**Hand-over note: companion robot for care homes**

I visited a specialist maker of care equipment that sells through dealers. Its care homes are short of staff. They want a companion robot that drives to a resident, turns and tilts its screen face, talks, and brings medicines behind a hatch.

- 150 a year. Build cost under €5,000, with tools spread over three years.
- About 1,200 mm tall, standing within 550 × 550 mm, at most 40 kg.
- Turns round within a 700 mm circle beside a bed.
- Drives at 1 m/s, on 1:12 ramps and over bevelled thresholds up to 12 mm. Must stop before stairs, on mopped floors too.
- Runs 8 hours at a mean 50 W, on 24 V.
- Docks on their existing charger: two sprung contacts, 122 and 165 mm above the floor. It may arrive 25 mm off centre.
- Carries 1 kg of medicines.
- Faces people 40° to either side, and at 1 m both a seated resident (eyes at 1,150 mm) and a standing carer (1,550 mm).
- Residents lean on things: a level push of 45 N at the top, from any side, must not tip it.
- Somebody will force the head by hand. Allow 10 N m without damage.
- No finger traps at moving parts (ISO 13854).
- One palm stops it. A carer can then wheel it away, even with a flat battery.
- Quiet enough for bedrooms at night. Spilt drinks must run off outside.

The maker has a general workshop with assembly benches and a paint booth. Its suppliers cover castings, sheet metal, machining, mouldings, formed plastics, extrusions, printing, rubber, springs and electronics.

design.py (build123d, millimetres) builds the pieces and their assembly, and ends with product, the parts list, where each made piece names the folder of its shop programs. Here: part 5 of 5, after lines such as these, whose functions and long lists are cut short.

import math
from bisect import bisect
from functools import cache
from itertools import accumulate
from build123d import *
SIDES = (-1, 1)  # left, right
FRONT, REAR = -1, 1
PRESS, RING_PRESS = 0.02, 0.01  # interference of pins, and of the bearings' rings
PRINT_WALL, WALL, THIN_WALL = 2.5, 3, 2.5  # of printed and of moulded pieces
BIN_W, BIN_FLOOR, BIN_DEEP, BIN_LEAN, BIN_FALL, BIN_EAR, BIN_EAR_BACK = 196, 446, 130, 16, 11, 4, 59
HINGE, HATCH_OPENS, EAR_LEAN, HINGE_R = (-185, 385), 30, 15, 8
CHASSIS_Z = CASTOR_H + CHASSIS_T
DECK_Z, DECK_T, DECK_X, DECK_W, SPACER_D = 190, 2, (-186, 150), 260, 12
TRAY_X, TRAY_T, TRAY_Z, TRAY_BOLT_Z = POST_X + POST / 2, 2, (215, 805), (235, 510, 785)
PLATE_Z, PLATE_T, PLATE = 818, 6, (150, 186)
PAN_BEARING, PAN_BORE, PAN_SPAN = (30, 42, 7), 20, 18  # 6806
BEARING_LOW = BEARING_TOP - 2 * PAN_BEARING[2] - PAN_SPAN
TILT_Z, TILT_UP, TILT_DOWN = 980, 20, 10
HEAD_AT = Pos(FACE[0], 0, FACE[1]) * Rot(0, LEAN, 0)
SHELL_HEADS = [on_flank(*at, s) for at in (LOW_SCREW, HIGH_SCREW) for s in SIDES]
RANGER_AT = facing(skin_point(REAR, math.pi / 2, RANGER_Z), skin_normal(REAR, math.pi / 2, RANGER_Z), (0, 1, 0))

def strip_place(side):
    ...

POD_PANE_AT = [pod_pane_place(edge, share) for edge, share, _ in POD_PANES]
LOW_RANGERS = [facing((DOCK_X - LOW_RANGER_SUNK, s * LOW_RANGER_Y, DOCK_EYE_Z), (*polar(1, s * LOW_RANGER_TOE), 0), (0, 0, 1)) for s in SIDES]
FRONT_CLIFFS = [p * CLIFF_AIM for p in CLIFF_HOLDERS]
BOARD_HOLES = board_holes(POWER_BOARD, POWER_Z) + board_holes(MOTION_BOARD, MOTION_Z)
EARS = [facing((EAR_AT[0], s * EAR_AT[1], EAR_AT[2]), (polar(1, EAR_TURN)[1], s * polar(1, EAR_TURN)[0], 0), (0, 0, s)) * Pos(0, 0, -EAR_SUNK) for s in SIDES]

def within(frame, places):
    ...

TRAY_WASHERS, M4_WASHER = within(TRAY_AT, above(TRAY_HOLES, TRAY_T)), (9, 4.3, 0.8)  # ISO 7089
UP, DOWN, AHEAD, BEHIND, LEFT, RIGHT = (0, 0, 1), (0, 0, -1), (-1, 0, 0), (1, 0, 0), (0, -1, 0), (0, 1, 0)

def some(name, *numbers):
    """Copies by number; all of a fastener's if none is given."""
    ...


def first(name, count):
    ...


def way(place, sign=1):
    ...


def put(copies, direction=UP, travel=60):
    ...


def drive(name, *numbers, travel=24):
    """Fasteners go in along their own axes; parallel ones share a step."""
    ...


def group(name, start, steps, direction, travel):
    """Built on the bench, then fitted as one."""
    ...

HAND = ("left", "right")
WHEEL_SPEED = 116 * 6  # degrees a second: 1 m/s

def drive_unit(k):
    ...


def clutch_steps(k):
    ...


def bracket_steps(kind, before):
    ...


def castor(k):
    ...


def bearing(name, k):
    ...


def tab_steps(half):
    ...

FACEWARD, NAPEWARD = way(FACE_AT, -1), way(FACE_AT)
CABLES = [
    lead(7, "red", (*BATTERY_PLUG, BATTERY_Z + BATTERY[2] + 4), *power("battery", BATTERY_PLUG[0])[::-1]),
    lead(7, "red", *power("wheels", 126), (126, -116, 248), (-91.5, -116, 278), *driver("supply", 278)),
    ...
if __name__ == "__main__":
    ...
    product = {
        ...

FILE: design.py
        "drives": [
            *[{"joint": f"{side} wheel", "by": [f"Hub motor stator-{k}", f"Hub motor rotor-{k}"], "rated": 2.5, "peak": 6, "speed": WHEEL_SPEED, "brake": True}
              for k, side in enumerate(HAND, 1)],
            {"joint": "head pan", "by": ["Gear motor-1", "Gear motor shaft-1"], "rated": 1.9, "peak": 4, "speed": 60},
            {"joint": "head tilt", "by": ["Gear motor-2", "Gear motor shaft-2"], "rated": 1.9, "peak": 4, "speed": 30},
        ],
        "tools": [{"on": "Medicine bin-1", "at": [HINGE[0] + 20, 0, BIN_FLOOR + THIN_WALL], "payload_kg": 1}],  # it has no hand; the bin carries the medicines
        "rolls": {"along": AHEAD, "wheels": [["left wheel", "Tyre-1"], ["right wheel", "Tyre-2"], *[[f"castor wheel {k}", f"Castor wheel-{k}"] for k in range(1, 5)]]},
        "cables": CABLES,
        "tolerances": {"Pan shaft": {"features": [{"at": [(PAN_BEARING[0] + RING_PRESS) / 2, 0, BEARING_LOW + PAN_BEARING[2] / 2], "size": "js6", "ra": 0.8}]}},  # the bearing seats
        "order": [
            {"put": ["Chassis plate-1"]},
            *[put(castor(k), DOWN, 30) for k in range(1, 5)], *drive("Castor screw, thread lock"),
            put(first("Pivot fork", 2)), put(first("Fork dowel", 4)), *drive("Fork screw, thread lock"),
            put(first("Buffer", 2)), *drive_unit(1), *drive_unit(2), *drive("Spring screw, thread lock", travel=80),
            *bracket_steps("Low", 0),
            put(some("Cliff sensor", 3, 4)), *drive("Cliff sensor screw"), *drive("Earth screw"), *drive("Shelf standoff"),
            put("Battery tray-1"), put("Battery-1"), *group("strap", "Battery strap-1", [put("Battery pad-1", DOWN, 100)], UP, 110), *drive("Strap screw"),
            *group("scanner", "Scanner shelf-1", [
                *drive("Hood nut"), put("Grommet-6", BEHIND, 30), put("Laser scanner-1"), *drive("Scanner screw"),
                *[step for k, p in enumerate(FRONT_CLIFFS, 1) for step in group(
                    f"cliff holder {k}", f"Cliff holder-{k}", [put(f"Cliff sensor-{k}", way(p, -1), 15), *drive("Front cliff screw", 2 * k - 1, 2 * k)], UP, 60)],
                *drive("Cliff holder screw")], UP, 60),
            *drive("Shelf screw"), put("Scanner hood-1"), *drive("Hood screw"),
            put(first("Deck spacer", 4)), *drive("Spacer foot screw"),
            *group("deck", "Deck-1", [*drive("Deck nut"), put(first("Grommet", 3), UP, 15),
                                      put(["Wheel driver-1", "Navigation computer-1"]), *drive("Unit screw")], UP, 60),
            *drive("Deck screw"), put(first("Frame post", 4), UP, DECK_Z - CHASSIS_Z + 15), *drive("Post foot screw"),
            *[put(some("Slot nut", 2 * k + 1, 2 * k + 2), UP, PLATE_Z - z + 10) for k, z in enumerate(TRAY_BOLT_Z)],
            *group("boards", "Board tray-1", [put(first("Board standoff", len(BOARD_HOLES)), AHEAD, 15), *drive("Fan nut"), put(some("Grommet", 4, 5), BEHIND, 15),
                                              put(["Power board-1", "Motion board-1"], BEHIND), *drive("Board screw"),
                                              put(["Fan frame-1", "Fan rotor-1"], BEHIND), *drive("Fan screw")], BEHIND, 100),
            put(first("Tray washer", len(TRAY_WASHERS)), BEHIND, 10), *drive("Tray screw"),
            *group("pan drive", "Neck plate-1", [
                put("Pan housing-1"), put(bearing("Pan", 1)), put("Bearing spacer-1"), put("Inner spacer-1"), put(bearing("Pan", 2)),
                put("Bearing retainer-1"), *drive("Housing screw"),
                put(["Gear motor-1", "Gear motor shaft-1"], DOWN, 40), *drive("Motor screw, thread lock", 1, 2, 3),
                *group("pan shaft", "Pan shaft-1", [put("Neck gear-1", DOWN), *drive("Gear screw, thread lock", 1, 2, 3, 4)], UP, 70),
                put("Circlip washer-1", DOWN, 15), put("Pan circlip-1", DOWN, 15), *clutch_steps(1), put("Pan encoder ring-1"),
                *drive("Reader standoff"), put("Encoder reader-1"), *drive("Reader screw", 1, 2), put(first("Limit switch", 2)), *drive("Switch screw", 1, 2, 3, 4),
                *bracket_steps("High", 2)], UP, 90), *drive("Post top screw"),
            put("Collar-1"), {"put": some("Collar screw", 1), "path": [[0, 0, -30], [-150, 0, -30]]},
            *[{"put": some("Collar screw", k, k + 2), "path": [[0, 0, -30], [-30, 0, -30], [-30, 150 * side, -30]]} for k, side in enumerate(SIDES, 2)],
            *group("yoke", "Idle upright-1", [
                put(bearing("Tilt", 1), RIGHT, 15), put("Tilt switch pin-1", LEFT, 15), put("Tilt shaft-1", RIGHT, 110),
                *group("tilt springs", "Tilt tube-1", [put("Tilt encoder ring-1", RIGHT, 15), put("Tilt spring-2", LEFT), put("Tilt spring-1", LEFT)], RIGHT, 80),
                *group("drive upright", "Drive upright-1", [put(bearing("Tilt", 2), LEFT, 15), put("Encoder reader-2", LEFT, 15), *drive("Reader screw", 3, 4)], RIGHT, 40),
                *group("yoke base", "Yoke base-1", [put(some("Yoke dowel")), put("Pan stop pin-1", DOWN, 15)], DOWN, 30),
                *drive("Upright screw")], UP, 70), *drive("Yoke screw"),
            put(["Gear motor-2", "Gear motor shaft-2"], LEFT, 100), *drive("Motor screw, thread lock", 4, 5, 6),
            *group("friction hub", "Tilt hub-1", [put("Friction washer-1", RIGHT, 15)], LEFT, 30), put("Tilt hub-2", RIGHT, 30),
            *group("idle cheek", "Idle cheek-1", [put(some("Limit switch", 3, 4), LEFT, 15), *drive("Switch screw", 5, 6, 7, 8),
                                                  put("Spring rod-1", RIGHT, 15), put("Tilt shaft washer-3", LEFT, 15), *drive("Spring rod screw, thread lock", 1)], LEFT, 100),
            *group("drive cheek", "Drive cheek-1", [put("Neck gear-2", LEFT, 15), *drive("Gear screw, thread lock", 5, 6, 7, 8)], RIGHT, 30),
            put("Tilt shaft washer-1", LEFT, 15), put(some("Tilt shaft washer", 2, 4), RIGHT, 15), *drive("Tilt shaft screw, thread lock"),
            *drive("Spring rod screw, thread lock", 2), put("Anchor rod-1", BEHIND, 40), *drive("Anchor screw, thread lock"), *clutch_steps(2),
            *group("throat", "Neck cover-2", [put("Front guard-1", AHEAD, 110)], AHEAD, 110), *drive("Neck cover screw", 3, 4, travel=65),
            *group("face", "Face bezel-1", [
                put("Camera window-1", FACEWARD, 15), put(["Face camera-1", "Microphone array-1"], NAPEWARD, 40), put("Touch display-1", NAPEWARD, 100),
                *group("carrier", "Head carrier-1", [put(first("Head standoff", 4), FACEWARD, 15), *drive("Cheek nut"), *drive("Head shell nut"),
                                                     put(first("Display pad", 2), FACEWARD, 15), put("Head computer-1", NAPEWARD, 30),
                                                     *drive("Head computer screw"), put("Throat liner-1", NAPEWARD, 30), *drive("Liner screw")], NAPEWARD, 100),
                *drive("Bezel screw")], FACEWARD, 130), *drive("Cheek screw"),
            *group("nape", "Neck cover-1", [put("Knuckle guard-1", BEHIND, 110)], BEHIND, 110), *drive("Neck cover screw", 1, 2, travel=40), *drive("Head shell standoff"),
            {"group": "back of the head", "steps": [
                {"put": ["Rear head shell-1"]},
                *[step for k, p in enumerate(within(HEAD_AT, EARS), 1) for step in group(f"ear {k}", f"Ear-{k}", [put(f"Speaker-{k}", way(p, -1), 20)], way(p), 30)]]},
            {"put": ["@back of the head"], "path": [[6 * v for v in NAPEWARD], [200, 0, 0]]}, *drive("Head shell screw", travel=90),
            *drive("Band standoff"), *group("band", "Base band-1", [put("Left castor pod-1", (-0.7, -0.7, 0), 30), put("Right castor pod-1", (-0.7, 0.7, 0), 30)], DOWN, 100),
            *drive("Band screw"),
            *group("rear shell", "Rear shell-1", [
                *[put(f"Shell boss-{k}", way(p, -1), 20) for k, p in enumerate(SHELL_HEADS, 1)], *tab_steps(REAR),
                *[step for k, (side, out) in enumerate(zip(HAND, (LEFT, RIGHT)), 1)
                  for step in group(f"{side} arm", f"{side.title()} arm panel-1", [put(f"Arm strip-{k}", way(strip_place(out[1])), 10)], out, 30)], *drive("Arm screw"),
                *group("oval", "Rear oval-1", [put(["Power button-1", "Reset button-1", "Release button-1"], BEHIND), put(first("Button nut", 3), AHEAD, 40)], BEHIND, 70),
                *group("charge block", "Charge block-1", [put([*first("Charge contact", 2), "Dock receiver-1"], BEHIND, 20), *drive("Contact screw"), *drive("Contact stud"),
                                                          *[put([f"Ring terminal-{k}", f"Ring terminal sleeve-{k}"], AHEAD, 15) for k in (1, 2)],
                                                          put(first("Terminal washer", 2), AHEAD, 15), *drive("Terminal screw"),
                                                          *[put(f"Rear range sensor-{k}", way(p, -1), 20) for k, p in enumerate(LOW_RANGERS, 2)]], BEHIND, 30),
                put("Rear range sensor-1", way(RANGER_AT, -1), 20)], BEHIND, 330), *drive("Shell screw"),
            *group("front shell", "Front shell-1", [
                *tab_steps(FRONT),
                *group("chest pod", "Chest pod-1", [put(first("Depth camera", 2), BEHIND, 90),
                                                    put("Upper chest window-1", way(POD_PANE_AT[0]), 10), put("Lower chest window-1", way(POD_PANE_AT[1]), 10)], AHEAD, 30),
                *group("stop button", "Button bowl-1", [put(["Emergency stop body-1", "Emergency stop head-1"], AHEAD, 80), put("Emergency stop nut-1", BEHIND, 20),
                                                        put("Emergency stop contacts-1", BEHIND, 20)], AHEAD, 100),
                *group("sonar", "Sonar cup-1", [put("Ultrasonic sensor-1", BEHIND, 20)], BEHIND, 30),
                *group("hatch frame", "Hatch frame-1", [put(some("Catch magnet", 3, 4), AHEAD, 30), put("Medicine bin-1", BEHIND, 140), *drive("Hinge pin"),
                                                            put("Hatch lock-1", LEFT, 40), *drive("Lock screw")], BEHIND, 80),
                *group("hatch", "Medicine hatch-1", [put(["Hatch pull-1", *first("Catch magnet", 2)], BEHIND, 30)], AHEAD, 60)], AHEAD, 220), *drive("Seam screw"),
        ],
        "show": [
            {"move": {"roll": 400}, "seconds": 1.6},
            {"move": {"head pan": 40}, "seconds": 0.8},
            {"move": {"head pan": -40, "head tilt": -TILT_DOWN}, "seconds": 1.4},
            {"move": {"head pan": 0, "head tilt": TILT_UP}, "seconds": 1},
            {"move": {"hatch": HATCH_OPENS, "head tilt": 0}, "seconds": 0.9},
            {"move": {"hatch": 0}, "seconds": 0.7},
        ],
        "spec": {"grams": 35000, "size": [None, None, 1200], "volts": 24, "watts": 50, "run_hours": 8},
    }
